**Hand-over note: visit to a group of schools and university laboratories**

They want a two-armed wheeled mast robot for indoor use: it drives between benches and shelves, and its arms travel up and down. Pupils and researchers will program it to fetch, carry and set down things.

**Volume and price:** 100 a year. A middle-priced product, because schools buy on fixed budgets.

**Size and mass**
- 1,400 mm high, so that it sees over the benches; 35 kg.
- Base, with its wheels, at most 450 mm wide and 500 mm long.

**Arms**
- Each arm carries 3 kg at 600 mm from its shoulder. They would like to load both arms at once.
- With the forearm level, each hand works at any height from 400 to 1,100 mm. It covers that range in 10 s or less.
- The arms must work at different heights at the same time.
- A hand must take any angle, and the arm must be able to reach round an obstacle.
- It grips things up to 70 mm wide.

**Driving and power**
- 0.8 m/s with empty hands. It must turn on the spot.
- 24 V on board. Average draw is 55 W, for 8 hours on a charge.
- It must find its way among people and furniture, and watch what each hand grips.

**Safety and surroundings**
- Level, dry indoor floors with ordinary dust.
- A red emergency stop must work whatever the computer is doing. Neither arm may drop when it is pressed.
- No cable may show where a pupil could catch it.

**Service**
- School technicians must reach batteries and electronics with hand tools, leaving arms and wheels in place.

Processes and suppliers are open.

The designer's answer:

**What the loads ask**

Three kilograms at 600 mm is 3 × 9.81 × 0.6 = 17.7 N m at the shoulder, before the arm's own weight. That number decides the arm. It also decides the base, since a light robot on a short base tips easily.

**Two masts, so that the arms work apart**

Two carriages on one mast can't pass each other, so one arm would always be the upper one. I give each arm its own mast, 226 mm apart, and tie the tops with a bridge. A lidar on the bridge brings the height to 1,359 + 41 = 1,400 mm.

Each mast is a 64 mm square aluminium extrusion, turned so that one corner points outward. The outer corner is a slotted post with a 9 mm miniature rail on each of two faces. The inside holds a closed cell for cables and a chamber for the belt. The section needs its own die, but it replaces a built-up column.

Two blocks on each rail carry the arm, 29 mm apart. Load and arm make about 30 N m, or 30 / 0.029 = 1.03 kN. Even if one rail takes all of it, the block's static rating is 2.55 kN.

**Raising an arm**

A self-locking screw needs no brake. With a 2 mm lead it must turn at 2,100 rpm to cover 700 mm in 10 s, and an 8 mm screw over 1.1 m whirls below 1,000 rpm. A toothed belt on a 16-tooth pulley moves 80 mm a turn, so 75 rpm gives 100 mm/s.

Arm and load weigh 5.85 kg, or 57 N; the geared stepper is rated for 120 N. Its 2.5 N m brake holds 2.5 / 0.01273 = 196 N at the belt.

**Upright axes first, level axes last**

A shoulder that lifts would need over 17.7 N m. I make shoulder and elbow swing about vertical axes, where gravity asks for no torque. Elbow pitch, forearm roll, wrist pitch and wrist roll follow. With the lift that is seven axes, one more than placing the hand needs, so the elbow can go round an obstacle.

One 24 V bus servo, 2 N m rated, serves every arm joint and the gripper: 16 in all.

- **Swings:** a 28:14 stage gives 3.8 N m.
- **Elbow pitch:** the load asks 3 × 9.81 × 0.387 = 11.4 N m, and the forearm about 3 more. One servo through 60:14 gives 8.1 N m, which fails. Two give 16.3 N m, and a bias between them takes up backlash.
- **Roll:** 56:14 gives 7.6 N m, against about 5.7 with the hand bent square to the forearm.
- **Wrist pitch:** 45:14 gives 6.1 N m against about 5.7. This is the tightest joint.
- **Wrist roll:** direct, 2 N m, so a 3 kg load's centre must stay within about 60 mm of the axis.

**Metal where the gears and shafts bear**

The links are nylon shells in halves, sintered because 100 robots a year don't repay eight moulds. Nylon is a poor base for gear centres: at rated torque a pinion pushes with 2 / 0.0056 = 357 N. Elbow swing, elbow pitch, roll and wrist pitch therefore each get a milled aluminium gear plate with the servos, a bearing and the pinions' bushes. Each unit is tried on the bench, then laid into seats milled after printing.

Wheels are cut on their shafts in case-hardened steel. Steel levers carry pitch torque into the forks, and an aluminium hub carries roll torque into the forearm. The upper link is two milled aluminium bars that clamp the shafts' ends from above and below.

**The hand**

A pinion between two racks moves both jaws on two 5 mm rods, and opens them 80 mm. I estimate 70 N at each pad after friction. With rubber at a friction of 0.5 that holds 70 N, against a load of 29 N.

**Standing on three points**

Two 216 mm hub-motor wheels drive and steer, and one castor carries the tail. Three points stand firm without springs. A fourth wheel in the nose would resist tipping better, but on an uneven floor it could take weight off a drive wheel.

No wheel then stands ahead of the axle, so the tail must hold the robot down. Two lead batteries, 12.6 kg, lie 216 mm behind the axle: 12.6 × 9.81 × 0.216 = 26.7 N m. With 2.2 kg of steel between and behind them the base holds back an estimated 38 N m. Lithium cells of the same energy weigh about 4 kg and would give away some 18 N m of that. For now I keep lead, and pay in total mass.

The controller lets arms and loads use 38 / 1.3 = 29 N m. One arm at its full 680 mm with 3 kg takes just that. Two such arms forward would tip the robot, so the controller works to a load chart. At its edge a push of (38 − 29) / 1.4 = 6.4 N at the top tips it forward. Over the slanted line from either tyre to the castor the base holds back only an estimated 20 N m, and (20 − 20 / 1.3) / 1.4 = 3.3 N is enough. With the batteries out, empty arms can tip it. Support rollers just clear of the floor must catch it ahead of the nose and at the tail's corners; their places have to be worked out with lithium cells and both loads at 600 mm, forward and sideways.

**Plates inside, covers outside**

Two 8 mm aluminium bulkheads clamp the axle blocks and carry the deck plate under the masts. A bent 3 mm hat-section chassis runs back from them; the castor turns inside it and the batteries stand on its brims.

Most covers are sintered nylon. The rear shell is the exception: it is so large that moulding it in ABS should cost about two fifths as much, with the tool paid off in three years. That asks for 0.6° of draft, which the nose follows.

**Power, stop and cables**

The batteries hold 24 × 22 = 528 Wh. One contact of the stop button takes the enable from all drivers, which brake to rest. The other drops the arms' relay after 0.9 s and the main drive relay after 1.7 s, without the computer. The lift brakes then shut. The arms' rail is shorted through a resistor, so the forearms sink slowly against their own servos. That can still trap a hand, and a dead gripper can drop its load: the gripper and every joint from elbow pitch outward need brakes that shut without current and can be freed by hand. Their weight loads the wrist, the tightest joint, which has only 6.1 − 5.7 = 0.4 N m to spare.

Each arm is fed by a loop of cable that hangs inside its mast. The 3.6 mm bus and 1.8 mm camera coax go on through 7.5 mm bores in the joints' shafts. At the wrist roll, fine leads lie in a spiral that winds and unwinds.

Two lidars guide the robot. A tilting depth camera looks out from under the bridge, and each hand has its own.

**Putting it together and getting in**

Bulkheads, axle blocks and deck come first, then masts, chassis and castor. Each carriage goes down its mast with its endless belt, and the bridge closes the top. Lift motors, head, weights, electronics and batteries follow, then wheels and covers. The arms come last, when the tail is already heavy.

For service the rear lid unclips over the batteries. The nose slides forward after four screws, because its axle slots are open to the rear. For the converters and brake boards the robot is raised and the rear shell comes off downward, after six screws. Bonded levers and pinions make the arm joints a workshop job.

**Check against the brief**

- Height 1,400 mm: met.
- Mass 35 kg: missed, at an estimated 40 kg. The lead batteries are the reason. Lithium cells must replace them once the rollers allow it: 40 − 12.6 + 4 = 31.4 kg, which leaves 3.6 kg for rollers and brakes, still to be weighed.
- Base: met, 393 mm over the hub caps and 452 mm long. That leaves 48 mm of length for the rollers.
- 3 kg at 600 mm: on paper the joints hold it if its centre lies between the finger pads, at most 170 mm from the wrist's pitch axis; the wrist is to be tested with the brakes' weight. For stability it is met only in part: straight ahead at full reach with the other arm out to its side or behind, but beside or behind the base only to 480 mm from the mast, with the other arm forward.
- Both arms loaded at 600 mm: missed. With 3 kg in each hand the limit is 270 mm ahead of the axle. The support rollers must raise this limit, and the one beside and behind the base, to 600 mm from the shoulder.
- Working height: met, 275 to 1,275 mm; 700 mm takes 7 s. The arms lift independently.
- Hand angles and reaching round: to be tested. Seven axes allow it, and 300° of wrist roll covers every grip angle, but the arms can meet each other and the base, and the controller must keep them clear.
- Grip 70 mm: met, 80 mm. Pad force is to be tested.
- 0.8 m/s empty: met with the arms bent, 1 m/s. The controller slows the robot as they stretch out, and to 0.3 m/s at the load chart's edge.
- Turning on the spot: met. The wheels are driven separately, so they can turn it about the middle of their axle, and the castor swivels.
- 24 V: met, by two 12 V batteries in series.
- 8 hours: to be tested. On paper 528 / 55 = 9.6 h, but lead batteries give less than their rated energy at this draw and with age, and the arm brakes will take current to stay open. Over 8 hours 528 / 8 − 55 = 11 W is left for both.
- Emergency stop: independent of the computer, and the lifts are held. The forearms' slow sinking is to be tested, and is a miss until they have brakes. There is no parking brake, which level floors allow.
- Hidden cables: met. They run inside masts, shafts and covers, and each mast's slit is 6 mm wide, too narrow for a finger.
- Access: met. Lid, nose and rear shell come off with hand tools at most, while arms and wheels stay on.
- Dust: not shown. Three joint bearings in each arm have rubber seals and the rail blocks have wipers, but the fan's inlet has no filter. Cooling and the open racks are to be tested with dust.
- Finding its way and watching the hands: the sensors are there; their use among people is to be tested.
- Price: not costed. Parts, tools and assembly have to be priced at 100 a year before release, to show whether it is middle-priced.

The model that follows has none of these changes yet. The rollers, the arm brakes and the lighter batteries all hold up its release.

design.py (build123d, millimetres) builds the pieces and their assembly, and ends with product, the parts list, where each made piece names the folder of its shop programs. Its other words: bodies: what moves as one, the first standing still; joins: how the copies of a body hold; joints: a tree, each at 0 in the pose drawn; stops: copies that meet at the end of a range; couples: gears, screws, belts and cables; rolls: how it runs on the floor; cables: drawn only; order: each copy with the way it comes from, and how far; show: about six seconds of the product at work; along: threaded on before the wire is fixed; yearly: how many are made in a year; spec: the ratings, loads, sizes and flows of such a product; drives: what moves each axis; tools: tool points with their payload. Part 1 of 5:

FILE: design.py
"""Robo 9: an indoor robot on two hub wheels, with a seven-axis arm on each of its two masts.

x points to the robot's right, y forward and z up; the origin lies on the floor under the wheel axle.
"""

import functools
import math
from collections import defaultdict, namedtuple
from itertools import pairwise

from build123d import *


# ---------------------------------------------------------------- base
WHEEL_D, TYRE_W, RIM_D, WHEEL_X = 216, 62, 176, 157  # 8.5 inch hub wheels
AXLE_Z, AXLE_D, AXLE_FLAT = WHEEL_D / 2, 16, 6.5
TREAD_GROOVES, STATOR_TEETH, ROTOR_MAGNETS = 44, 27, 30
HUB_BEARINGS_Z = (-29, 22)
BACK_IRON_R, MAGNET_L, TOOTH_TIP_R = (78, 82), 28, 73.7  # the rotor's steel ring is cast into the rim
HALL_SLOTS = (3, 6, 9)  # a sensor in every third slot of the stator is 120 electrical degrees from the next
BELLY_Z, SEAM_Z, DECK_Z = 37, 205, 224
WAIST_X, BOX_X = 117, 153  # half widths between and behind the wheels
NOSE_Y, WAIST_Y, BOX_Y, CORNER_Y, TAIL_Y = 85, -94, -132, -305, -344
NOSE_Z, TAIL_Z, RAMP_Y = 75, 73, 24  # the underside rises to both ends
TAIL_R = (BOX_X**2 + (CORNER_Y - TAIL_Y) ** 2) / (2 * (CORNER_Y - TAIL_Y))
WALL, GAP = 2.5, 0.2  # covers, and their play
DRAFT, SEAM_LEAN = 0.6, 3  # of the moulded shell's walls, which the nose follows, and of their seam behind the wheels
FLOOR_Z = BELLY_Z + WALL
LENS_W, LENS_T, LENS_PLAY = 16, 3, 0.4  # play at each end, which silicone fills
FRONT_LENS_X, FRONT_LENS_L, EYE_Z = 87, 128, 150
TAIL_LENS_Z, TAIL_LENS_L, TAIL_BOARD_TURN = 98, 190, 8.9
LIGHT_BOARD, LIGHT_PITCH, LIGHT_DEPTH = (92, 14), 82, 12
STOP_AT, NOTCH_WALL, STOP_HOLE = (0, -300, 183), 1.8, 22.3  # floor of the notch; 22 mm panel hole to IEC 60947-5
STOP_NOTCH = [(0, 50, 56), (27, 62, 64), (66, 114, 64)]  # height over that floor, width, length
GRIP_SLOT_X, GRIP_SLOT_H = (66, 126), 8
LID_TABS_Y, LID_TAB_W, CATCH_Z, CATCH_DEPTH, CATCH_D = (-160, -275), 20, (194.5, 198.5), 0.9, 25
LUG_W, LUG_T, LUG_LEAD, LUG_DROP, LUG_TAIL_X = 12, 4, 3, 17, 56  # they guide the lid into the shell
CHARGE_AT, PANEL_HOLE, AXLE_SLOT = (WAIST_X, 66, 204), 12.3, 23  # M12 panel parts
GUSSET = (17, 14)  # under each mast's outer corner, 3 clear of the tyre: reach and height

DECK_T, BULKHEAD_T, BULKHEAD_X, BULKHEAD_Y = 5, 8, 113, 14
BULKHEAD_TOP = DECK_Z - DECK_T
BULKHEAD_MID, BULKHEAD_BACK = BULKHEAD_Y + BULKHEAD_T / 2, BULKHEAD_Y + BULKHEAD_T
DECK_SCREWS = [(s * x, y) for s in (-1, 1) for x in (95, 107) for y in (-BULKHEAD_MID, BULKHEAD_MID)]
BELLY_SCREWS_X = (-90, 90)
AXLE_BLOCK_X, AXLE_BLOCK_L, AXLE_BLOCK_H = 92, 40, 40
AXLE_BOLTS = [(x, z) for x in (-14.5, 14.5) for z in (-13.5, 13.5)]
AXLE_SET_X = (-5.5, 5.5)
CHASSIS_T, CHASSIS_R, CHASSIS_X, CHASSIS_Y = 3, 3, 62, (-275, -31)  # hat section
CHASSIS_TOP, SHELF_Z = 104, 42
SHELF_X, SHELF_Y, FLANGE_X = 137.5, -128, 85
BAY_X, BAY_Y, BAY_TOP, BAY_SIDE_Y, BAY_TAB_X = 141.5, -124, 68, -136, (114, 133)  # upstands round each battery, with room for one that is 2 over size
TOP_TAB_X, TOP_TAB_Z, WEB_TAB_X, WEB_TAB_Z = 46, 128, 88, (52, 88)
CHASSIS_SCREWS = [*((x, 119) for x in (-36, 0, 36)), *((x, z) for x in (-74, 74) for z in (60, 80))]
SHELL_SCREWS = [(s * x, y) for s in (-1, 1) for x, y in ((77, -60), (126, -142), (126, -262))]
CASTOR_Y, CASTOR_D, CASTOR_W, CASTOR_TRAIL, CASTOR_PITCH = -244, 76, 24, 18, 44
CASTOR_H = CHASSIS_TOP - CHASSIS_T
BATTERY, BATTERY_X, BATTERY_Y, PAD_T = (77, 181, 167), 101.5, -216, 3
BATTERY_Z = SHELF_Z + CHASSIS_T + PAD_T
PAD_X, PAD_Y = (68, 136), (-273, -130)
WEIGHT_T, WEIGHT_X, WEIGHT_Y, WEIGHT_TONGUE, WEIGHT_NOTCH = 20, 120, -310, (56, -249), (9, -322)
WEIGHT_Z, WEIGHT_SCREWS = 114, [(x, y) for x in (-42, 42) for y in (-255, -269)]
BALLAST_X, BALLAST_SCREWS = (33, 100), [(45, -321), (78, -318)]  # the counterweight's second layer, to each side of the stop button
POWER_BOARD, POWER_PITCH, POWER_Y, STANDOFF_H, STUD_L, BOARD_T = (104, 128), (94, 118), -182, 10, 6, 1.6
POWER_PLUGS = {  # where the power board's keyed sockets stand
    "left lift": (-36, 57), "wheels": (-21, 57), "right lift": (-6, 57), "left arm": (9, 57), "right arm": (24, 57),
    "battery": (-28, -57), "charge": (-8, -57), "power button": (7, -57), "stop": (28, -57), "signals": (45, 34), "enable": (37.5, 51.5),
    "computer": (45, -46), "sensors": (45, -36), "fan": (45, -26), "tail lights": (45, -14), "front lights": (45, 0), "mast lights": (45, 14),
}
BRAKE_BOARD, BRAKE_PITCH, BRAKE_AT, BRAKE_PLUGS = (70, 38), (62, 30), (-76, 73), {"phases": (24, 0), "coil": (-28, 0)}
FAN_Z, FAN_PITCH, FAN_BORE = 68, 32, 37.4  # 40 mm fan
LIDAR_W, LIDAR_BASE, LIDAR_D, LIDAR_H, LIDAR_PITCH, LIDAR_Y = 52, 23, 44, 41, 40, 57
LIDAR_SOCKET = 20  # under its base, near an edge
MODULE_FOOT = 5  # bought electronics: length, width, height, and screw holes
MODULES = {
    "Computer": (100, 79, 32, [(x, y) for x in (-46, 46) for y in (-35, 35)]),
    "Wheel driver": (100, 70, 24, [(x, y) for x in (-46, 46) for y in (-31, 31)]),
    "Lift driver": (60, 42, 20, [(-26, -17), (26, 17)]),
    "Arm controller": (40, 32, 15, [(-16, -12), (16, 12)]),
    "Converter": (70, 38, 24, [(-31, 0), (31, 0)]),
    "Inertial sensor": (28, 18, 9, [(-10.5, 0), (10.5, 0)]),
    "Fuse holder": (46, 18, 20, [(-19, 0), (19, 0)]),
}

# ---------------------------------------------------------------- masts and bridge
# A mast's own x and y are the normals of its two outer faces; its origin is the corner between them.
MAST_X, MAST_W, MAST_WALL, POST_W = 113, 64, 1.5, 20
MAST_HALF = MAST_W / math.sqrt(2)
MAST_TOP, BRIDGE_TOP, BRIDGE_T = 1326, 1359, 5
MAST_L = MAST_TOP - DECK_Z
SLIT_Y, SLIT_W, SLIT_FOOT = -25, 6, 25  # the carriage's tongue and cables pass here
STRIP_W, STRIP_DEPTH = 5.6, 7.5
PORTS, PORT_D = [(-4.5, 32), (-4.5, -32), (16, 8.5)], 10  # from the mast's centre: outward, across
HEAD_WAY, RISER, LOOP_WAY = (-13, 26), (3.5, 27.6), (-13, -26)  # cables: to the head, up to the bridge, and down to the arm
STRIP_FEEDS = [(-1, 40.5), (-1, -40.5)]
CABLE_BUSH, FEED_BUSH, BUSH_SQUEEZE = (7, 9), (2, 4), 0.4  # bore and outside
RAIL_L, RAIL_W, RAIL_H, RAIL_PITCH = 1060, 9, 6.5, 20  # MGN9 miniature rail
RAIL_HOLES = [k * RAIL_PITCH for k in range(-26, 27)]
RAIL_SCREWS, RAIL_SEAT = RAIL_HOLES[::2], 3
BLOCK_L, BLOCK_W, BLOCK_H, BLOCK_THREAD = 28.9, 20, 10, 3  # MGN9C block
BLOCK_HOLES = [(x, y) for x in (-7.5, 7.5) for y in (-5, 5)]
BLOCKS_Z = (-14.5, 14.5)  # two on each rail take the arm's 30 N m as a couple: 0.72 kN each, against 2.55 static
NUT_BAR, SLOT_LIP = (7, 3), 1.7
LIFT_MID, LIFT_TRAVEL, LIFT_Z = (DECK_Z + MAST_TOP) / 2, 1000, 624
BELT_PITCH, BELT_W, BELT_BACK, BELT_LAND, BELT_TOOTH = 5, 9, 1.17, 0.57, 2  # HTD 5M
PULLEY_TEETH, PULLEY_X, PULLEY_Z, BELT_SPAN = 16, -21.25, 181.5, 1160
PULLEY_R = PULLEY_TEETH * BELT_PITCH / (2 * math.pi)
IDLER_Z, STRAND_X = PULLEY_Z + BELT_SPAN, PULLEY_X + PULLEY_R
MOTOR_PILOT, MOTOR_PITCH, MOTOR_SLIDE, GEARBOX_D, JACK_Y = 22, 31, 6, 36, -40  # NEMA 17 face; a jack screw pushes it down its slots to tension the belt
CHEEK, CHEEK_PITCH, IDLER_W, IDLER_BOLT = (28, 8, 16), 19, 15, 5
TONGUE_T, TONGUE_R, TONGUE_H, TONGUE_Y, TONGUE_END = 2.5, 2.5, 32, -5.9, -28.5
FLAG_W, FLAG_END, FLAG_R, FLAG_DROP = 15, 13.5, 4, 6  # bent off the tongue's lower edge, for the home switch
TONGUE_SCREWS, CLAMP_SCREWS = [(-10, -9), (-10, 9)], [(x, z) for x in (-15, -3.5) for z in (-10, 10)]
TIES_X, TIE_Z = (-6, 4.5), -11.5  # the arm's cables are tied under the tongue
BUFFER_AT, HOME_AT, BUFFER_D, BUFFER_H = (1.5, -6), (TONGUE_END + FLAG_W / 2, 6), 15, 10
BUFFER_POST = (MAST_L - LIFT_TRAVEL - TONGUE_H) / 2 - BUFFER_H
HOME_GAP = 3  # with the tongue on its buffer, which gives 2.2 under the lift's peak force; the switch is sure to trip at 4.5
HOME_TOP = BUFFER_POST + BUFFER_H - FLAG_DROP - HOME_GAP
COVER_SCREWS = [(x, y) for x in (-76, 76) for y in (-35, 35)]
DRUM_D, DRUM_L, DRUM_Z, HEAD_TILT = 55, 96, 1328, 20
HEAD_CAMERA, HEAD_CAMERA_BACK, HEAD_CAMERA_PITCH = (91, 17, 26), 7, 30
HEAD_SERVO, HEAD_BUSH, SADDLE_X, SADDLE_SCREW_Y = (23, 12, 24), (12, 14, 10), (49, 60), 35
HEAD_PLAY = 0.3  # of the drum's printed journal in its bush

# ---------------------------------------------------------------- arms
SHOULDER_AT, UPPER_L, ELBOW_L, FOREARM_L = 25, 144, 149, 217
SHOULDER_POSE, ELBOW_POSE, PITCH_POSE = 59, 51, 37  # from the middle of each range
SHOULDER_SWING, ELBOW_SWING, PITCH_SWING, ROLL_SWING = 110, 120, 90, 150  # each way; the controller keeps to them, without hard stops
CORE_OUT, CORE_END, CORE_STUB, CORE_H = 39, -27.5, -21.5, 53  # carriage
CORE_WEBS, CORE_ROOM = (15.3, 13.3), (-17.5, 20)
CARRIAGE_WALL = 1.3
BAR_W, BAR_T, BAR_Z, BAR_END = 22, 11, 30, 12.5
BAR_SCREW, BAR_SLIT = (7.1, 6.5, 34.5), (1, 5)  # pinch screw: outward of the pivot, its head's seat, height; the slit's width and its reach past the pivot
BAR_HUBS, BAR_STEP = {"upper": 17.5, "lower": 14.5}, (17.5, 1.5)  # the lower bar's encoder rings stand on a step: diameter, height
BAR_GROOVE, GROOVE_COVER = (7.5, 6), (16, 1)  # under the lower bar: width and depth
LINK_W, LINK_H, LINK_BACK = 55, 53, 27
LINK_FLOOR = 1.8 - LINK_H / 2
FORK_W, FORK_L, NECK_D, NECK_END, CAP_D = 78, 71.5, 38, 79, 22
FOREARM_W, FOREARM_H, FOREARM_RELIEF = 45, 40, (48, 6)  # its rear corners are turned off: diameter and length
WRIST_W, WRIST_L, WRIST_Z = 67, 63, (-16, 36.6)
HAND_X, HAND_Z = (65.5, 105), (-17, 37)
SWING_GAP, CHEEK_GAP = 0.8, 0.5
CAMERA, CAMERA_AT, CAMERA_TILT, CAMERA_PITCH, POD_T = (42, 42, 23), (100, 37.3), 30, 20, 2.5

SERVO_L, SERVO_W, SERVO_H, SERVO_NOSE = 45, 24.8, 29, 9.8  # bus servo
SERVO_HOLES = [(x, y) for x in (-10, -30) for y in (-9.5, 9.5)]
SERVO_RATED, SERVO_PEAK, GEAR_EFFICIENCY = 2.0, 4.9, 0.95
SPLINE_TEETH, SPLINE_D, SPLINE_ROOT, SPLINE_L = 25, 5.9, 5.4, 4.5  # 25T servo spline
MODULE, SHIFT, BACKLASH, GEAR_W, GEAR_GAP = 0.8, 0.4, 0.05, 6.5, 0.5
PINION_TEETH, SWING_TEETH, PITCH_TEETH, ROLL_TEETH, WRIST_TEETH, GRIP_TEETH = 14, 28, 60, 56, 45, 18
GEAR_ROOM = GEAR_W + 2 * GEAR_GAP
GEAR_PLATE_T, PINION_BUSH, SERVO_CBORE = GEAR_ROOM + 5, (6, 8, 4), (5, 4.5)  # bush: bore, outside, length; counterbore: diameter, depth
BEARINGS = {"6801": (12, 21, 5), "6802": (15, 24, 5), "6003": (17, 35, 10)}  # bore, outside, width
TIGHT, EASY, DRIVEN = 0.01, -0.03, 0.02  # on a diameter: a bearing's seat, an end that slips into its hole, and a pin that is driven in
SHAFT_D, COLLAR_D, SHAFT_BORE, HEX_AF, NOTCH = 14.5, 17.5, 7.5, 10, (5, 5)  # the pinch screw's notch: its floor from the axis, and width
SWING_WAIST, SWING_SEAT, LOW_SEAT, SWING_END, SWING_SERVO_Z = 13.2, 20, 18.5, 38.5, CORE_ROOM[0] + SERVO_H
SWING_WINDOW, SWING_EXIT, SHOULDER_WINDOW_TURN = (-14, 4), (-SWING_END - 4, -32), -45  # the shoulder's window never faces its servo
LEVER_X, LEVER_W, LEVER_HUB, LEVER_T = (-16, 27), 12, 18, 4
LEVER_POCKET_X, LEVER_POCKET_T = (LEVER_X[0] - GAP, LEVER_X[1] + GAP), LEVER_T + 0.3
ELBOW_SERVO_Y, ELBOW_SEAT, ELBOW_RING, ELBOW_SLOT = 12.5, -26, 7, (-18, 1)
ROLL_SERVO_AT, ROLL_SEAT, ROLL_RING = (57.5, 24.5), 41, 54
ROLL_END, ROLL_FLATS, ROLL_AF, ROLL_GROOVE = 113, 82, 12, (95, 100, 10.5)
ROLL_HUB, ROLL_HUB_R, ROLL_HUB_PITCH, ROLL_HUB_SEAT = (36, 35, 18), 3, (26, 27), 14.5  # the forearm's hub, and its screws' seats from the parting
INSERT = (4, 6)  # M3 heat-set insert: diameter and length
WRIST_SERVO_Y, WRIST_SEAT, WRIST_RING, WRIST_SLOT = 8.3, -20.8, 4.5, (-14.5, 1)
HAND_SERVO_X, HAND_SEATS, HUB_FLANGE, HUB_D, HUB_CIRCLE = 51, (51.8, 63.5), (69, 72.5), 29, 22
# The hand's leads wind and unwind like a clock spring between the hub's two bearings, with room for 370 degrees
SPIRAL_D, SPIRAL_X, SPIRAL_TURNS, FINE_D = (11, 22), (57.2, 63.1), 2.75, 0.85  # the hub's groove and the wrist's bore; the groove's ends; the cores
HUB_BORE, HUB_WINDOW = 7, (58, 63, 6)  # the leads go in at the window: from, to, width
RING_D, RING_W, READER, READER_GAP = 20, 3, (12, 5, 3), 0.6  # output encoders; each reader's chip faces its ring's rim
READER_R = RING_D / 2 + READER_GAP + READER[2]  # from the axis to a reader's back
READER_SLOT, READER_DEPTH, RING_RECESS = 4, 2, 22  # under carriage and elbow link, where the readers stand on edge
READER_WAY = [(-6.5, READER_SLOT / 2 - READER_R), (6.5, READER_SLOT / 2 - READER_R), (11.5, -14)]  # that slot; the lead goes up at its end
BUS_PLUG, BRIDGE_PLUG_Y = (25, 16, 7.5), 3  # mated, five poles at 3 mm
BUS_PLUGS = {  # the middle of each, over its mast or in its link: x runs along the bus and y across the poles
    "bridge": Pos(RISER[0] + 1, BRIDGE_PLUG_Y, MAST_TOP + BRIDGE_T + BUS_PLUG[1] / 2) * Rot(0, 0, -90) * Rot(-90, 0, 0),
    "elbow link": Pos(59.5, -16.6, LINK_FLOOR + BUS_PLUG[1] / 2) * Rot(90, 0, 0),
    "forearm": Pos(136.5, 0, -6.5) * Rot(0, 20, 0),
}
# Screws that join the shells' halves: diameter, length, head's seat from the parting, washer's thickness.
PLAIN, LOADED, DEEP, FINE = (2.9, 13, 4.5, 0), (2.9, 13, 4, 0.5), (2.9, 16, 7.5, 0), (2.2, 9.5, 3.5, 0)
# x, y, kind, and the side of the head (1 above, -1 below).
LINK_SCREWS = [*((x, s * y, PLAIN, 1) for x, y in ((39, 22.6), (80, 22.6), (167, 23.6)) for s in (-1, 1)), *((-19, s * 19, PLAIN, -1) for s in (-1, 1))]
FORK_SCREWS = [*((x, y, LOADED, -1) for x, y in ((43.5, -15.6), (35, 7.2), (42, -28), (64, -30))), (20, 35.2, DEEP, -1),
               *((x, s * y, LOADED, -1) for x, y in ((75, 14), (-21, 33.5)) for s in (-1, 1))]
FOREARM_SCREWS = [*((146, s * 13.5, PLAIN, -1) for s in (-1, 1)), (232.6, 3.5, PLAIN, -1), (232.6, -13, PLAIN, -1)]
WRIST_SCREWS = [*((x, s * y, kind, -1) for x, y, kind in ((36, 18, PLAIN), (57.8, 22.5, LOADED), (-10, 30.2, FINE)) for s in (-1, 1))]

PLATE_W, PLATE_H, PLATE_T, PLATE_TAB = 146, 46, 4, (29, 19, 37)  # gripper; the tab's half widths and top
PLATE_WINDOW, PLATE_BORE = (20.5, 59, 27), 17
PLATE_FRONT = HAND_X[1] + PLATE_T
PLATE_SCREWS = [(s * y, z) for s in (-1, 1) for y, z in ((16, 0), (24, 18.3))]
END_BLOCK, END_SCREW_Z, END_GROOVE, END_GROOVE_DEPTH = (18, 8), 7.5, (1.5, 3, 10.5), 1  # groove: width, diameter of its ends, their height
ROD_D, ROD_X, ROD_Z = 5, 121.5, 16.5
OPENING, FINGER_PAD_T, FINGER_PAD_X = 80, 1, 139
JAW_X, JAW_T, JAW_H, JAW_RELIEF = (114.7, 132), 19, 43, 0.7
FINGER_T, FINGER_TIP, FINGER_ROOT, FINGER_END, FINGER_WINDOW = 5, 185, 20, 3.5, (166, 13)
BUSH_D, BUSH_HEAD, BUSH_RING = 7, (10, 5), 7.3
RACK_W, RACK_BACK, RACK_L, RACK_SCREWS, RACK_SCREW_Z = 5, 12.9, 68, (8.5, 15), 10.6
GRIP_R, GRIP_PINION_W, GUIDE_PIN = MODULE * GRIP_TEETH / 2, 9, 3
TOOL_X, PAYLOAD_KG = 170, 3

X, Y, Z = Vector(1, 0, 0), Vector(0, 1, 0), Vector(0, 0, 1)
CUT, KEEP = Mode.SUBTRACT, Mode.INTERSECT
STANDING = (Align.CENTER, Align.CENTER, Align.MIN)
THREAD_PITCH = {2: 0.4, 2.5: 0.45, 3: 0.5, 4: 0.7, 5: 0.8, 6: 1, 8: 1}
CLEARANCE = {2: 2.4, 2.5: 2.9, 3: 3.4, 4: 4.5, 5: 5.5}
SINK = 2.24  # head of an ISO 10642 screw, in diameters


# ---------------------------------------------------------------- features
def at(origin, z=Z, x=None):
    """The place at origin whose z and x point so."""
    return Location(Plane(origin, x_dir=x, z_dir=z))


def span(half):
    return -half, half


def lean(height, angle):
    """How far a line that leans by an angle moves aside over a height."""
    return height * math.tan(math.radians(angle))


def square(pitch, across=None):
    """Four holes on a square or a rectangle."""
    return [(x, y) for x in span(pitch / 2) for y in span((across or pitch) / 2)]


def both_sides(points):
    """An outline that is symmetric about x = 0, from its right half."""
    return [*points, *((-x, y) for x, y in reversed(points))]


def block(x, y, z, mode=Mode.ADD):
    """A box between pairs of coordinates."""
    with Locations((min(x), min(y), min(z))):
        Box(*(abs(b - a) for a, b in (x, y, z)), align=Align.MIN, mode=mode)


def rod(start, along, d, length, mode=Mode.ADD):
    """A cylinder from start."""
    with Locations(at(start, along)):
        Cylinder(d / 2, length, align=STANDING, mode=mode)


def turned(points, mode=Mode.ADD):
    """A body of revolution about z through (radius, z) points."""
    with BuildSketch(Plane.XZ) as section:
        Polygon(*points, align=None)
    revolve(section.sketch, Axis.Z, mode=mode)


def stepped(steps, bevel=0.3):
    """Outline of a shaft from steps (diameter, from, to); each step that stands proud has a lead-in."""
    points = []
    for k, (d, z0, z1) in enumerate(steps):
        before, after = (steps[j][0] if 0 <= j < len(steps) else 0 for j in (k - 1, k + 1))
        points += [(d / 2 - bevel, z0), (d / 2, z0 + bevel)] if d - before > 2 * bevel + 0.01 else [(d / 2, z0)]
        points += [(d / 2, z1 - bevel), (d / 2 - bevel, z1)] if d - after > 2 * bevel + 0.01 else [(d / 2, z1)]
    return [(0, steps[0][1]), *points, (0, steps[-1][2])]


def bent_strip(plane, points, thickness, radius):
    """Section of a bent sheet, from the corners of its middle line."""
    with BuildSketch(plane) as section:
        with BuildLine():
            FilletPolyline(*points, radius=radius + thickness / 2)
        trace(line_width=thickness)
    return section.sketch


Drilled = namedtuple("Drilled", "at along d depth thread sink reamed", defaults=(None, None, False))


def through(spot, along, size, depth, sunk=False):
    """Clearance hole for a screw, countersunk if its head must lie flush."""
    return Drilled(spot, along, CLEARANCE[size], depth, sink=SINK * size if sunk else None)


def tapped(spot, along, size, depth, blind=False):
    """Tapped hole; a blind one is drilled three pitches deeper."""
    pitch = THREAD_PITCH[size]
    return Drilled(spot, along, size - pitch, depth + 3 * pitch * blind, thread=(size, depth))


def drill_holes(holes):
    """Cuts a table of holes; threads are plain, at their major diameter."""
    tools = []
    for hole in holes:
        plane = Plane(hole.at, z_dir=hole.along)
        tools.append(Solid.make_cylinder(hole.d / 2, hole.depth, plane))
        if hole.thread:
            tools.append(Solid.make_cylinder(hole.thread[0] / 2, hole.thread[1], plane))
        if hole.sink:
            tools.append(Solid.make_cone(hole.sink / 2, hole.d / 2, (hole.sink - hole.d) / 2, plane))
    add(tools, mode=CUT)


def gear_tip(teeth, shift):
    return MODULE * (teeth + 2 + 2 * shift)


def centres(teeth):
    """Distance from a servo's pinion to a wheel."""
    return MODULE * (PINION_TEETH + teeth) / 2


def gear_section(teeth, shift, z=0):
    """Involute teeth of 20 degrees, the first on +x."""
    angle, pitch = math.radians(20), MODULE * teeth / 2
    base, tip, root = pitch * math.cos(angle), gear_tip(teeth, shift) / 2, pitch - MODULE * (1.25 - shift)
    start = max(base, root)

    def flank(r, tooth, side):
        a = math.acos(min(1, base / r))
        half = (math.pi / 2 + 2 * shift * math.tan(angle) - BACKLASH / MODULE) / teeth + math.tan(angle) - angle - math.tan(a) + a
        turn = 2 * math.pi * tooth / teeth + side * half
        return r * math.cos(turn), r * math.sin(turn), z

    edges = []
    for k in range(teeth):
        for side in (-1, 1):
            edges.append(Edge.make_three_point_arc(*(flank(r, k, side) for r in (start, (start + tip) / 2, tip))))
            if root < base:
                edges.append(Edge.make_line(flank(root, k, side), flank(base, k, side)))
        edges += [Edge.make_line(flank(tip, k, -1), flank(tip, k, 1)), Edge.make_line(flank(root, k, 1), flank(root, k + 1, -1))]
    return Face(Wire(edges))


def spline_outline(play=0):
    """Corners of the servo's serration."""
    turns = [math.pi * k / SPLINE_TEETH for k in range(2 * SPLINE_TEETH)]
    radii = [(SPLINE_D + play) / 2, (SPLINE_ROOT + play) / 2] * SPLINE_TEETH
    return [(r * math.cos(t), r * math.sin(t)) for r, t in zip(radii, turns)]


def spline(z0, z1, play=0, mode=Mode.ADD):
    with BuildSketch(Plane.XY.offset(z0)) as section:
        Polygon(*spline_outline(play), align=None)
    extrude(section.sketch, z1 - z0, mode=mode)


def in_mast(outward, across):
    """A mast's own x and y of a point that is measured from its centre."""
    return (outward - MAST_HALF - across) / math.sqrt(2), (outward - MAST_HALF + across) / math.sqrt(2)


def at_masts(points):
    """The robot's x and y of points that are measured from a mast's centre; the left mast is the right one turned round."""
    return [(s * (MAST_X + outward), s * across) for s in (-1, 1) for outward, across in points]


# ---------------------------------------------------------------- base: frame
# Where the bought electronics stand, and which plate carries them.
MODULE_PLACES = [
    ("Computer", "Computer", "front", at((0, BULKHEAD_BACK, 160), Y, X)),
    *(("Arm controller", "Arm controller", "front", at((x, BULKHEAD_BACK, 68), Y, -X)) for x in (-62, 62)),
    *(("Lift driver", "Lift driver", "rear", at((x, -BULKHEAD_BACK, 186), -Y, -X)) for x in (-34, 34)),
    ("Wheel driver", "Wheel driver", "chassis", at((0, -76, CHASSIS_TOP), Z, X)),
    ("Inertial sensor", "Inertial sensor", "weight", at((30, -290, WEIGHT_Z + WEIGHT_T), Z, Y)),
    ("Fuse holder", "Fuse holder", "weight", at((-48, -285, WEIGHT_Z + WEIGHT_T), Z, Y)),
    ("Computer converter", "Converter", "chassis", at((-24, -76, CASTOR_H), -Z, Y)),
    ("Sensor converter", "Converter", "chassis", at((24, -76, CASTOR_H), -Z, Y)),
]


POWER = Pos(0, POWER_Y, CHASSIS_TOP + STANDOFF_H)
BRAKES = [at((s * (CHASSIS_X + STANDOFF_H), *BRAKE_AT), X * s, Y) for s in (-1, 1)]
BOARDS = [("Power board", POWER, POWER_PITCH), *(("Brake board", place, BRAKE_PITCH) for place in BRAKES)]


def board_feet(place, pitch):
    """Places of a board's standoffs on the chassis."""
    return [place * Pos(x, y, -STANDOFF_H) for x, y in square(*pitch)]


def module_screws(plate):
    """Places of the screws that hold electronics to a plate, on the plate's face."""
    return [place * Pos(x, y) for _, kind, on, place in MODULE_PLACES if on == plate for x, y in MODULES[kind][3]]


def screw_holes(spots, depth, blind=False):
    return [tapped(tuple(spot.position), -Plane(spot).z_dir, 3, depth, blind) for spot in spots]


DECK_CABLES = [at_masts([HEAD_WAY])[0], *at_masts([RISER]), (LIDAR_SOCKET, LIDAR_Y)]


def deck_outline():
    side, front = WAIST_X - WALL - GAP, NOSE_Y - WALL - GAP
    tip = MAST_X + MAST_HALF
    with BuildSketch() as plan:
        Polygon(*both_sides([(WAIST_X, -MAST_HALF), (WAIST_X, WAIST_X - tip), (tip, 0), (side, tip - side), (side, front)]), align=None)
        fillet(plan.vertices().filter_by(lambda v: abs(v.X) > tip - 1 or v.Y > front - 1), 2)
        with Locations(*at_masts([(PULLEY_X + s * PULLEY_R - s * 0.7, 0) for s in (-1, 1)])):
            RectangleRounded(7, BELT_W + 3, 2, mode=CUT)  # the belt's two runs
        with Locations(*at_masts([(PULLEY_X, -BELT_W / 2 - 1.5)])):
            RectangleRounded(2 * PULLEY_R, BELT_W + 2, 2, mode=CUT)  # the endless belt's bight goes down through here
        with Locations(*DECK_CABLES):
            Circle((CABLE_BUSH[1] - BUSH_SQUEEZE) / 2, mode=CUT)
    return plan.sketch


DECK_HOLES = [
    *(through((x, y, DECK_T), -Z, 4, DECK_T, sunk=True) for x, y in DECK_SCREWS),
    *(through((x, y, 0), Z, 5, DECK_T) for x, y in at_masts(PORTS[:2])),
    *(through((x, y, 0), Z, 5, DECK_T, sunk=True) for x, y in at_masts(PORTS[2:])),
    *(through((x, LIDAR_Y + y, DECK_T), -Z, 2.5, DECK_T) for x, y in square(LIDAR_PITCH)),
    *(Drilled((x, y, DECK_T), -Z, FEED_BUSH[1] - BUSH_SQUEEZE, DECK_T) for x, y in at_masts(STRIP_FEEDS)),
    *(tapped((x, y, DECK_T), -Z, 4, DECK_T) for x, y in at_masts([BUFFER_AT])),
    *(tapped((x, y, DECK_T), -Z, 8, DECK_T) for x, y in at_masts([HOME_AT])),
    *(tapped((x, JACK_Y, DECK_T), -Z, 5, DECK_T) for x in span(MAST_X + PULLEY_X)),
]


def make_deck_plate():
    with BuildPart() as plate:
        extrude(deck_outline(), DECK_T)
        drill_holes(DECK_HOLES)
    return plate.part


# A bulkhead's own x and y are the robot's x and z; its z = 0 is the face that looks forward.
BULKHEAD_PLACES = {"front": at((0, BULKHEAD_BACK, 0), -Y, X), "rear": at((0, -BULKHEAD_Y, 0), -Y, X)}
MOTOR_X = MAST_X + PULLEY_X
MOTOR_SLOTS = [(s * MOTOR_X + x, PULLEY_Z + y) for s in (-1, 1) for x, y in square(MOTOR_PITCH)]
BULKHEAD_WINDOWS = {  # for air and cables, and to save weight: x to each side, z, width, height
    "front": [(0, 160, 76, 80), (0, 104, 124, 18), (80, 143, 48, 22), (95, 70, 18, 28), (60, 182, 17, 36), (62, 68, 18, 36)],
    "rear": [(0, 146, 132, 24), (0, 78, 124, 56), (34, 186, 38, 36), (89, 143, 30, 20), (94, 70, 20, 28)],
}


def bulkhead_outline(which):
    with BuildSketch() as face:
        Polygon(*both_sides([(BULKHEAD_X - 1, FLOOR_Z), (BULKHEAD_X, BULKHEAD_TOP)]), align=None)
        fillet(face.vertices(), 2)
        if which == "front":
            with Locations((-MOTOR_X, PULLEY_Z), (MOTOR_X, PULLEY_Z)):
                Circle(15, mode=CUT)  # the pulley's way in
            with Locations((0, FAN_Z)):
                Circle(FAN_BORE / 2, mode=CUT)
        else:
            with Locations((-MOTOR_X, PULLEY_Z), (MOTOR_X, PULLEY_Z)):
                SlotCenterToCenter(2, MOTOR_PILOT - 4, rotation=90, mode=CUT)  # opened on the mill
        for x, z, width, height in BULKHEAD_WINDOWS[which]:
            with Locations(*{(-x, z), (x, z)}):
                RectangleRounded(width, height, 8, mode=CUT)
    return face.sketch


def bulkhead_holes(which):
    mid, back = BULKHEAD_T / 2, BULKHEAD_T
    bolts = [(s * AXLE_BLOCK_X + x, AXLE_Z + z) for s in (-1, 1) for x, z in AXLE_BOLTS]
    holes = [tapped((x, BULKHEAD_TOP, mid), -Y, 4, 12, blind=True) for x, y in DECK_SCREWS if y > 0]
    holes += [tapped((x, FLOOR_Z, mid), Y, 4, 9, blind=True) for x in BELLY_SCREWS_X]
    spots = [(BULKHEAD_PLACES[which].inverse() * spot).position for spot in module_screws(which)]
    holes += [tapped((spot.X, spot.Y, back), -Z, 3, back) for spot in spots]
    if which == "front":
        holes += [through((x, y, back), -Z, 5, back) for x, y in bolts]
        holes += [Drilled((x, y, back), -Z, 7, back) for x, y in MOTOR_SLOTS]  # the key's way to the motor's screws
        holes += [tapped((x, FAN_Z + y, back), -Z, 3, back) for x, y in square(FAN_PITCH)]
    else:
        holes += [tapped((x, y, back), -Z, 5, back) for x, y in bolts + CHASSIS_SCREWS]
    return holes


def make_front_bulkhead():
    with BuildPart() as plate:
        extrude(bulkhead_outline("front"), BULKHEAD_T)
        drill_holes(bulkhead_holes("front"))
    return plate.part


def motor_slots():
    with BuildSketch() as slots:
        with Locations((-MOTOR_X, PULLEY_Z), (MOTOR_X, PULLEY_Z)):
            SlotCenterToCenter(MOTOR_SLIDE, MOTOR_PILOT + 0.1, rotation=90)
        with Locations(*MOTOR_SLOTS):
            SlotCenterToCenter(MOTOR_SLIDE, CLEARANCE[3], rotation=90)
    return slots.sketch


def make_rear_bulkhead():
    with BuildPart() as plate:
        extrude(bulkhead_outline("rear"), BULKHEAD_T)
        extrude(motor_slots(), BULKHEAD_T, mode=CUT)
        drill_holes(bulkhead_holes("rear"))
    return plate.part


AXLE_BLOCK_HOLES = [
    Drilled((AXLE_BLOCK_L / 2, 0, 0), -X, AXLE_D, AXLE_BLOCK_L, sink=AXLE_D + 1.2, reamed=True),
    *(through((x, BULKHEAD_Y, z), -Y, 5, 2 * BULKHEAD_Y) for x, z in AXLE_BOLTS),
    *(tapped((x, 0, -AXLE_BLOCK_H / 2), Z, 6, (AXLE_BLOCK_H - AXLE_D) / 2 + 1) for x in AXLE_SET_X),
]


def make_axle_block():
    with BuildPart() as clamp:
        Box(AXLE_BLOCK_L, 2 * BULKHEAD_Y, AXLE_BLOCK_H)
        drill_holes(AXLE_BLOCK_HOLES)
    return clamp.part


CHASSIS_HOLES = [
    *screw_holes(module_screws("chassis") + [foot for _, *board in BOARDS for foot in board_feet(*board)], CHASSIS_T),
    *(through((x, y, CHASSIS_TOP), -Z, 5, CHASSIS_T) for x, y in WEIGHT_SCREWS),
    *(through((x, CASTOR_Y + y, CHASSIS_TOP), -Z, 5, CHASSIS_T) for x, y in square(CASTOR_PITCH)),
    *(tapped((x, y, SHELF_Z), Z, 3, CHASSIS_T) for x, y in SHELL_SCREWS),
]
CHASSIS_WINDOW = (0, -150, 60, 40)  # x, y, width, length: air and the converters' leads
WEB_WINDOW = (-196, 73, 134, 32)  # y, z, length, height: the batteries cover it


def make_chassis():
    """Hat section: the castor turns inside it, the batteries stand on its brims."""
    t, (back, front) = CHASSIS_T / 2, CHASSIS_Y
    top, web, shelf, tab = CHASSIS_TOP - t, CHASSIS_X - t, SHELF_Z + t, -BULKHEAD_BACK - t
    with BuildPart() as chassis:
        hat = bent_strip(Plane.XZ.offset(-front), both_sides([(BAY_X + t, BAY_TOP), (BAY_X + t, shelf), (web, shelf), (web, top)]), CHASSIS_T, CHASSIS_R)
        extrude(hat, front - back, dir=-Y)
        extrude(bent_strip(Plane.YZ, [(front, top), (tab, top), (tab, TOP_TAB_Z)], CHASSIS_T, CHASSIS_R), TOP_TAB_X, both=True)
        for s in (-1, 1):
            ear = bent_strip(Plane.XY.offset(WEB_TAB_Z[0]), [(s * web, front), (s * web, tab), (s * WEB_TAB_X, tab)], CHASSIS_T, CHASSIS_R)
            extrude(ear, WEB_TAB_Z[1] - WEB_TAB_Z[0], dir=Z)
            for x, y in ((FLANGE_X, SHELF_Y), (SHELF_X, BAY_SIDE_Y)):
                block((s * x, s * BOX_X), (y, front), (SHELF_Z, BAY_TOP), CUT)
            upstand = bent_strip(Plane.YZ.offset(s * BAY_TAB_X[0]), [(SHELF_Y, shelf), (BAY_Y + t, shelf), (BAY_Y + t, BAY_TOP)], CHASSIS_T, CHASSIS_R)
            extrude(upstand, BAY_TAB_X[1] - BAY_TAB_X[0], dir=X * s)
        with BuildSketch(Plane.XY.offset(CHASSIS_TOP)):
            with Locations(CHASSIS_WINDOW[:2]):
                RectangleRounded(*CHASSIS_WINDOW[2:], 8)
        extrude(amount=-CHASSIS_T, mode=CUT)
        with BuildSketch(Plane.YZ):
            with Locations(WEB_WINDOW[:2]):
                RectangleRounded(*WEB_WINDOW[2:], 8)
        extrude(amount=CHASSIS_X, both=True, mode=CUT)
        drill_holes([*CHASSIS_HOLES, *(through((x, -BULKHEAD_BACK, z), -Y, 5, CHASSIS_T) for x, z in CHASSIS_SCREWS)])
    return chassis.part


def weight_outline():
    """A crescent behind the batteries, which it backs, with a tongue between them; the power button sits above its notch."""
    (half, front), (notch, floor) = WEIGHT_TONGUE, WEIGHT_NOTCH
    with BuildSketch() as plan:
        Polygon(*both_sides([(half, front), (half, WEIGHT_Y), (WEIGHT_X, WEIGHT_Y), (WEIGHT_X, TAIL_Y), (notch, TAIL_Y), (notch, floor)]), align=None)
        with Locations((0, TAIL_Y + TAIL_R)):
            Circle(TAIL_R - WALL - 3, mode=KEEP)
        fillet(plan.vertices(), 2)
    return plan.sketch


WEIGHT_HOLES = [
    *(tapped((x, y, WEIGHT_Z), Z, 5, 14, blind=True) for x, y in WEIGHT_SCREWS),
    *(tapped((x, y, WEIGHT_Z + WEIGHT_T), -Z, 5, 12, blind=True) for x, y in both_sides(BALLAST_SCREWS)),
    *screw_holes(module_screws("weight"), 7, blind=True),
]


def make_counterweight():
    with BuildPart() as weight:
        extrude(Pos(0, 0, WEIGHT_Z) * weight_outline(), WEIGHT_T, dir=Z)
        drill_holes(WEIGHT_HOLES)
    return weight.part


def ballast_outline():
    with BuildSketch() as plan:
        with Locations((BALLAST_X[0], TAIL_Y)):
            Rectangle(BALLAST_X[1] - BALLAST_X[0], WEIGHT_Y - TAIL_Y, align=Align.MIN)
        with Locations((0, TAIL_Y + TAIL_R)):
            Circle(TAIL_R - WALL - 4, mode=KEEP)
        fillet(plan.vertices(), 2)
    return plan.sketch


BALLAST_HOLES = [through((x, y, WEIGHT_T), -Z, 5, WEIGHT_T) for x, y in BALLAST_SCREWS]


def make_ballast():
    with BuildPart() as weight:
        extrude(ballast_outline(), WEIGHT_T, dir=Z)
        drill_holes(BALLAST_HOLES)
    return weight.part


def pad_outline():
    with BuildSketch() as plan:
        with Locations((0, sum(PAD_Y) / 2)):
            RectangleRounded(PAD_X[1] - PAD_X[0], PAD_Y[1] - PAD_Y[0], 3)
        with Locations(*((s * (x - sum(PAD_X) / 2), y) for s in (-1, 1) for x, y in SHELL_SCREWS[-2:])):
            Circle(3, mode=CUT)  # room for the shell's screws
    return plan.sketch


def make_battery_pad():
    with BuildPart() as pad:
        extrude(pad_outline(), PAD_T)
    return pad.part


# ---------------------------------------------------------------- base: covers
def drawn_in(z):
    """How far the draft takes the base's walls in at a height."""
    return lean(DECK_Z - z, DRAFT)


def on_wall(spot, outward):
    """The place on a drafted wall that would pass through spot if it stood upright."""
    return at(Vector(spot) - outward * drawn_in(Vector(spot).Z), outward - Z * lean(1, DRAFT), Z.cross(outward))


SEAM = Plane((0, -MAST_HALF, BULKHEAD_TOP), x_dir=X, z_dir=(0, 1, lean(1, SEAM_LEAN)))  # between front housing and rear shell
RAMP = Plane((0, RAMP_Y, BELLY_Z), x_dir=X, z_dir=(0, BELLY_Z - NOSE_Z, NOSE_Y - RAMP_Y))
STOP = at(STOP_AT, (0, -1, 1), X)
TAIL = Pos(0, TAIL_Y + TAIL_R, TAIL_LENS_Z)  # centre of the tail's arc, level with its light
TAIL_LENS_R = TAIL_R - drawn_in(TAIL_LENS_Z)
FRONT_LIGHTS = [on_wall((s * FRONT_LENS_X, NOSE_Y, EYE_Z), Y) * Rot(0, 0, 90) for s in (-1, 1)]
TAIL_LIGHTS = [TAIL * Rot(0, 0, s * TAIL_BOARD_TURN) * at((0, -TAIL_LENS_R, 0), -Y, X) for s in (-1, 1)]
POWER_BUTTON, RANGEFINDER, CHARGE = on_wall((0, TAIL_Y, EYE_Z), -Y), on_wall((0, NOSE_Y, EYE_Z), Y), on_wall(CHARGE_AT, X)


def drafted(plan, floor):
    """A body from its plan at the deck down to a floor, with draft on its walls."""
    with BuildPart() as body:
        extrude(Pos(0, 0, DECK_Z) * plan, DECK_Z - floor, dir=-Z)
        draft(body.faces().filter_by(lambda f: abs(f.normal_at().Z) < 0.5), Plane.XY.offset(DECK_Z), -DRAFT)
    return body.part


def uprights(body):
    return body.edges().filter_by(lambda e: abs((e % 0.5).Z) > 0.9)


def front_body(inset):
    """The nose, shrunk by inset, with a gusset under each mast's outer corner; it is open toward the tail."""
    (reach, height), land = GUSSET, BULKHEAD_TOP - WALL
    with BuildSketch() as plan:
        Polygon(*both_sides([(WAIST_X - inset, -MAST_W), (WAIST_X - inset, NOSE_Y - inset)]), align=None)
    with BuildSketch() as corners:
        tip = MAST_X + MAST_HALF - inset * math.sqrt(2)
        Polygon(*both_sides([(tip - MAST_W, -MAST_W), (tip, 0), (tip - MAST_W, MAST_W)]), align=None)
    with BuildSketch() as width:
        Rectangle(2 * (WAIST_X + reach - inset), 2 * NOSE_Y)
        add(corners.sketch, mode=KEEP)
    with BuildPart() as gussets:
        add(drafted(width.sketch, land - 2 * height))
        for s in (-1, 1):
            split(bisect_by=Plane((s * (WAIST_X + reach), 0, land), z_dir=(-s * height, 0, reach)).offset(inset))
    with BuildPart() as body:
        add(drafted(plan.sketch, BELLY_Z + inset))
        fillet(uprights(body).group_by(Axis.Y)[-1], 4 - inset)
        add(gussets.part)
        split(bisect_by=RAMP.offset(inset))
        split(bisect_by=SEAM)
    return body.part


def room_in(body):
    """A cover's inside, rounded where its floor and sloped underside meet the walls."""
    with BuildPart() as room:
        add(body)
        floors = room.faces().filter_by(lambda f: f.normal_at().Z < -0.5 and f.center().Z < NOSE_Z)
        fillet(floors.edges().filter_by(lambda e: abs(SEAM.to_local_coords(e @ 0.5).Z) > 1), 1.2)
    return room.part


def deck_seat():
    """What the deck plate and the masts take off the housing's top; a rim stays at the front."""
    rim = MAST_HALF - 1
    with BuildPart() as seat:
        with BuildSketch(Plane.YZ):
            Polygon((-NOSE_Y, BULKHEAD_TOP), (rim, BULKHEAD_TOP), (rim + lean(DECK_T, SEAM_LEAN), DECK_Z), (-NOSE_Y, DECK_Z), align=None)
        extrude(amount=2 * WAIST_X, both=True)
    return seat.part

def make_front_housing():
    with BuildPart() as housing:
        add(front_body(0))
        add([room_in(front_body(WALL)), deck_seat()], mode=CUT)
        with BuildSketch(Plane.XZ.offset(-NOSE_Y)):
            with Locations(*((x, EYE_Z) for x in span(FRONT_LENS_X))):
                SlotOverall(FRONT_LENS_L + 2 * LENS_PLAY, LENS_W + 2 * GAP, rotation=90)
            with Locations((0, EYE_Z)):
                Circle(PANEL_HOLE / 2)
        extrude(amount=2 * WALL, dir=-Y, mode=CUT)
        with BuildSketch(Plane.YZ):  # open to the seam, so that the nose comes off with the wheels on
            with Locations((-MAST_W / 2, AXLE_Z)):
                SlotCenterToCenter(MAST_W, AXLE_SLOT)
        extrude(amount=WAIST_X + 1, both=True, mode=CUT)
        with BuildSketch(Plane.XY.offset(BELLY_Z)):  # air inlet
            with Locations((0, (RAMP_Y + NOSE_Y) / 2)), GridLocations(9, 0, 11, 1):
                SlotOverall(30, 4, rotation=90)
        extrude(amount=NOSE_Z - BELLY_Z, mode=CUT)
        drill_holes([through((x, y, BELLY_Z), Z, 4, WALL) for x in BELLY_SCREWS_X for y in span(BULKHEAD_MID)])
        drill_holes([Drilled((s * AXLE_BLOCK_X + x, 0, BELLY_Z), Z, 7, WALL) for s in (-1, 1) for x in AXLE_SET_X])  # to the axles' set screws
        drill_holes([Drilled(CHARGE_AT, -X, PANEL_HOLE, 2 * WALL)])
    return housing.part


def rear_body(inset, z0, z1):
    """The tail's body between two heights, shrunk by inset; it is open toward the masts."""
    corners = [(WAIST_X, 0), (WAIST_X, WAIST_Y), (BOX_X, BOX_Y), (BOX_X, CORNER_Y)]
    underside = Plane((0, CORNER_Y, BELLY_Z), z_dir=(0, TAIL_Z - BELLY_Z, CORNER_Y - TAIL_Y))
    with BuildSketch() as plan:
        with BuildLine():
            Polyline(*((-x, y) for x, y in reversed(corners)), *corners)
            ThreePointArc((BOX_X, CORNER_Y), (0, TAIL_Y), (-BOX_X, CORNER_Y))
        make_face()
        if inset:
            offset(amount=-inset, kind=Kind.INTERSECTION)
    with BuildPart() as body:
        add(drafted(plan.sketch, z0))
        fillet(uprights(body).filter_by(lambda e: e.center().Y < WAIST_Y / 2), 2)
        split(bisect_by=SEAM.offset(-GAP), keep=Keep.BOTTOM)
        if z1 < DECK_Z:
            split(bisect_by=Plane.XY.offset(z1), keep=Keep.BOTTOM)
        if z0 < TAIL_Z:
            split(bisect_by=underside.offset(inset))
    return body.part


def stop_notch(grow):
    with BuildPart() as notch:
        for z, width, length in STOP_NOTCH:
            with BuildSketch(Plane(STOP).offset(z if z else -grow)):
                Rectangle(width + 2 * grow, length + 2 * grow)
        loft(ruled=True)
    return notch.part


def moulded_shell():
    with BuildPart() as shell:
        add(rear_body(0, BELLY_Z, SEAM_Z))
        add([room_in(rear_body(WALL, FLOOR_Z, SEAM_Z)), stop_notch(0)], mode=CUT)
        with BuildSketch(Plane.XZ.offset(-TAIL_Y)):
            with Locations((0, TAIL_LENS_Z)):
                SlotOverall(2 * TAIL_R * math.sin(TAIL_LENS_L / 2 / TAIL_R) + 2 * LENS_PLAY, LENS_W + 2 * GAP)
            with Locations((0, EYE_Z)):
                Circle(PANEL_HOLE / 2)
        extrude(amount=CORNER_Y - TAIL_Y, dir=Y, mode=CUT)
        for x, y in SHELL_SCREWS:  # cored bosses
            rod((x, y, FLOOR_Z), Z, 8.4 + 2 * WALL, SHELF_Z - FLOOR_Z)
            rod((x, y, BELLY_Z), Z, 8.4, WALL, CUT)
        drill_holes([Drilled((x, y, FLOOR_Z), Z, 3.8, WALL) for x, y in SHELL_SCREWS])
        rod((0, CASTOR_Y, BELLY_Z), Z, 2 * (CHASSIS_X - CHASSIS_T), WALL, CUT)
    return shell.part


CATCH_X = BOX_X - WALL - drawn_in(CATCH_Z[0])  # the wall's inner face


def catch_pockets():
    with BuildSketch(Plane.XY.offset(CATCH_Z[0])) as pockets:
        with Locations(*((x, y) for x in span(CATCH_X + CATCH_DEPTH - CATCH_D / 2) for y in LID_TABS_Y)):
            SlotCenterToCenter(LID_TAB_W, CATCH_D, rotation=90)
    return pockets.sketch


def make_rear_shell():
    with BuildPart() as shell:
        add(moulded_shell())
        extrude(catch_pockets(), CATCH_Z[1] - CATCH_Z[0], mode=CUT)  # milled for the lid's catches
    return shell.part


def lid_lugs(s):
    """Places on the side, the shoulder and the tail of the shell's rim; z points out of the wall."""
    waist, corner, centre = Vector(s * WAIST_X, WAIST_Y, SEAM_Z), Vector(s * BOX_X, BOX_Y, SEAM_Z), Vector(0, TAIL_Y + TAIL_R, SEAM_Z)
    radial = Vector(s * LUG_TAIL_X, -math.sqrt(TAIL_R**2 - LUG_TAIL_X**2))
    spots = [((s * BOX_X, sum(LID_TABS_Y) / 2, SEAM_Z), X * s), (waist + (corner - waist) * 0.3, Z.cross(corner - waist) * s), (centre + radial, radial)]
    return [on_wall(spot, outward.normalized()) for spot, outward in spots]


def make_deck_lid():
    with BuildPart() as lid:
        add(rear_body(0, SEAM_Z, DECK_Z))
        split(bisect_by=Plane.XZ.offset(MAST_HALF + GAP))
        top, bottom = (lid.edges().group_by(Axis.Z)[k].filter_by(lambda e: e.center().Y < -MAST_HALF - 1) for k in (-1, 0))
        chamfer(top + bottom, 0.8)
        add(rear_body(WALL, SEAM_Z, DECK_Z - WALL), mode=CUT)
        for y in (-MAST_HALF - 2, -110, -170, -230, -280):  # ribs
            block(span(WAIST_X - 1 if y > BOX_Y else BOX_X - 1), (y - 2, y), (DECK_Z - 6.5, DECK_Z - 1))
        for s in (-1, 1):
            with BuildSketch(*(Plane.XZ.offset(-y) for y in LID_TABS_Y)):  # spring catches, whose 55 degree ramp lets go at a firm pull
                tab = [(1, 20.5), (-2, 20.5), (-2, -3.8), (-0.6, -3.8), (0.7, -1.6), (0.7, -0.8), (-0.1, -0.25), (-0.1, 17.5), (1, 17.5)]
                Polygon(*((s * (CATCH_X + x), CATCH_Z[1] + z) for x, z in tab), align=None)
            extrude(amount=LID_TAB_W / 2, both=True)
            face, top = WALL + GAP, DECK_Z - SEAM_Z - 1
            lug = [(1, top), (face + LUG_T, top), (face + LUG_T, -LUG_DROP), (face + LUG_LEAD, -LUG_DROP), (face, 2 * LUG_LEAD - LUG_DROP), (face, 1), (1, 1)]
            with BuildSketch(*(Plane(place * Rot(0, 90, 0)) for place in lid_lugs(s))):
                Polygon(*lug, align=None)
            extrude(amount=LUG_W / 2, both=True)
            with BuildSketch(Plane.XZ.offset(-CORNER_Y)):  # finger slots, which let the air out too
                x0, x1 = GRIP_SLOT_X
                Polygon((s * x0, SEAM_Z), (s * x1, SEAM_Z), (s * (x1 - 3), SEAM_Z + GRIP_SLOT_H), (s * (x0 - 3), SEAM_Z + GRIP_SLOT_H), align=None)
            extrude(amount=CORNER_Y - TAIL_Y, dir=-Y, mode=CUT)
        for inset, z in ((WALL + GAP, EYE_Z), (1, SEAM_Z)):  # the stop button's well hangs behind the shell's wall
            add(stop_notch(NOTCH_WALL) & rear_body(inset, z, DECK_Z))
        add(stop_notch(0), mode=CUT)
        with Locations(STOP):
            Cylinder(STOP_HOLE / 2, 8, mode=CUT)
    return lid.part


def light_posts(place, rise):
    """Two posts on cross bars behind a lens; they carry a light board."""
    with Locations(*(place * Pos(x, 0, -LIGHT_DEPTH) for x in span(LIGHT_PITCH / 2))):
        Cylinder(3.2, rise, align=STANDING)
        with Locations((0, 0, rise - 3)):
            Box(3, LENS_W + 2, 3, align=STANDING)
        Cylinder(0.9, rise - 0.4, align=STANDING, mode=CUT)


# A light's carrier is glued behind its window, and takes the lens and the boards
def make_front_light_carrier():
    with BuildPart() as carrier:
        for longer, wider, depth, mode in ((5, 5, LENS_T + 2, Mode.ADD), (2 * LENS_PLAY, 2 * GAP, LENS_T, CUT), (-4, -4, LENS_T + 2, CUT)):
            with BuildSketch(Plane.XY.offset(-WALL)):
                SlotOverall(FRONT_LENS_L + longer, LENS_W + wider)
            extrude(amount=WALL - depth, mode=mode)
        light_posts(Location(), LIGHT_DEPTH - LENS_T - 0.5)
    return carrier.part


def tail_band(length, width, depths):
    """A round-ended band of the tail's wall, between two depths under its face."""
    r = TAIL_LENS_R
    turn = math.degrees((length - width) / 2 / r)
    with BuildPart() as band:
        with BuildSketch(Plane(TAIL * Rot(0, 0, -90 - turn) * Rot(90, 0, 0))):
            with Locations((r, 0)):
                Rectangle(20, width)
        revolve(axis=Axis(TAIL.position, Z), revolution_arc=2 * turn)
        with Locations(*(TAIL * Rot(0, 0, a) * at((0, -r, 0), Y) for a in span(turn))):
            Cylinder(width / 2, 20)
        with Locations(TAIL * Rot(0, 0, 90)):
            Cylinder(r - depths[0], 2 * width, mode=KEEP)
            Cylinder(r - depths[1], 2 * width, mode=CUT)
    return band.part


def make_tail_light_carrier():
    with BuildPart() as carrier:
        add(tail_band(TAIL_LENS_L + 10, LENS_W + 10, (1, LENS_T + 3)))
        add(rear_body(WALL, TAIL_Z, SEAM_Z), mode=KEEP)
        add(tail_band(TAIL_LENS_L + 2 * LENS_PLAY, LENS_W + 2 * GAP, (-1, LENS_T)), mode=CUT)
        add(tail_band(TAIL_LENS_L - 5, LENS_W - 4, (1, LENS_T + 4)), mode=CUT)
        for light in TAIL_LIGHTS:
            light_posts(light, LIGHT_DEPTH - LENS_T - 3.2)
    return carrier.part


def lens_outline(length):
    with BuildSketch() as face:
        SlotOverall(length, LENS_W)
    return face.sketch


def make_front_lens():
    with BuildPart() as lens:
        extrude(lens_outline(FRONT_LENS_L), LENS_T)
    return lens.part


def make_tail_lens():
    with BuildPart() as lens:
        add(tail_band(TAIL_LENS_L, LENS_W, (0, LENS_T)))
    return lens.part


def make_light_board():
    with BuildPart() as board:
        Box(*LIGHT_BOARD, BOARD_T, align=STANDING)
        drill_holes([Drilled((x, 0, 0), Z, 2.7, BOARD_T) for x in span(LIGHT_PITCH / 2)])
    return board.part


def bare_board(size, pitch):
    with BuildPart() as board:
        Box(*size, BOARD_T, align=STANDING)
        drill_holes([Drilled((x, y, 0), Z, 3.2, BOARD_T) for x, y in square(*pitch)])
    return board.part


def make_power_board():
    return bare_board(POWER_BOARD, POWER_PITCH)


def make_brake_board():
    return bare_board(BRAKE_BOARD, BRAKE_PITCH)


# ---------------------------------------------------------------- masts, lifts and bridge
STRIP_PLACES = [Pos(*in_mast(0, s * (MAST_HALF - STRIP_DEPTH))) * Rot(0, 0, 45 + 90 * s) for s in (-1, 1)]  # x points out of the groove
FACE_PLACES = [at((-POST_W / 2, 0, 0), Y, -X), at((0, -POST_W / 2, 0), X, Y)]  # the rails' seats; y is up


def mast_section(stock=0):
    """A slotted post at the outer corner, a closed cell, and a chamber for belt and cables. It is extruded with stock on the rails' seats."""
    w, t, post = MAST_W, MAST_WALL, POST_W
    with BuildSketch() as section:
        with Locations((-w / 2, -w / 2)):
            RectangleRounded(w, w, 1.5)
        Polygon((t - w, t - w), (-t, t - w), (-t, -post), (t - w, -post), align=None, mode=CUT)
        Polygon((t - w, t - post), (-8, t - post), (-8, -8), (-16, -8), (-16, -t), (t - w, -t), align=None, mode=CUT)
        with Locations(*STRIP_PLACES):
            with Locations((-t, 0)):
                Rectangle(STRIP_DEPTH + t - STRIP_W / 2 - t, STRIP_W + 2 * t, align=(Align.MIN, Align.CENTER))
            Rectangle(STRIP_DEPTH, STRIP_W, align=(Align.MIN, Align.CENTER), mode=CUT)
        with Locations(*(in_mast(*port) for port in PORTS)):
            Circle(PORT_D / 2)
            Circle(2.1, mode=CUT)
        with Locations((-3.2, -3.2)):
            Circle(1.7, mode=CUT)
        for face in (Pos(-post / 2, 0), Pos(0, -post / 2) * Rot(0, 0, -90)):
            with Locations(face):
                if stock:
                    Rectangle(RAIL_W + 1, 2 * stock)
                Rectangle(4, 11.6, mode=CUT)
                with Locations((0, -SLOT_LIP - NUT_BAR[1] / 2 - 0.1)):
                    Rectangle(NUT_BAR[0] + 0.4, NUT_BAR[1] + 0.2, mode=CUT)
        with Locations((-post - 1, 0)):
            Rectangle(1.2, 0.8, mode=CUT)  # the line between post and shroud
    return section.sketch


MAST_HOLES = [Drilled((*in_mast(*port), z), way, 4.2, 22, thread=(5, 18)) for port in PORTS for z, way in ((0, Z), (MAST_L, -Z))]


def make_mast():
    with BuildPart() as mast:
        extrude(mast_section(), MAST_L)
        with BuildSketch(Plane.YZ):  # milled, open at the top
            with Locations((SLIT_Y, MAST_L)):
                SlotOverall(2 * (MAST_L - SLIT_FOOT), SLIT_W, rotation=90)
        extrude(amount=-MAST_WALL - 0.5, mode=CUT)
        drill_holes(MAST_HOLES)
    return mast.part


NUT_BAR_HOLES = [tapped((0, y, NUT_BAR[1]), -Z, 3, NUT_BAR[1]) for y in RAIL_SCREWS]


def make_nut_bar():
    with BuildPart() as bar:
        Box(NUT_BAR[0], RAIL_L, NUT_BAR[1], align=STANDING)
        drill_holes(NUT_BAR_HOLES)
    return bar.part


def bridge_plan(inset):
    with BuildSketch() as plan:
        Polygon(*both_sides([(MAST_X, -MAST_HALF), (MAST_X + MAST_HALF, 0), (MAST_X, MAST_HALF)]), align=None)
        if inset:
            offset(amount=-inset, kind=Kind.INTERSECTION)
        fillet(plan.vertices(), 4.5 - inset)
    return plan.sketch


BRIDGE_CABLES = [at_masts([HEAD_WAY])[0], *at_masts([RISER, LOOP_WAY])]
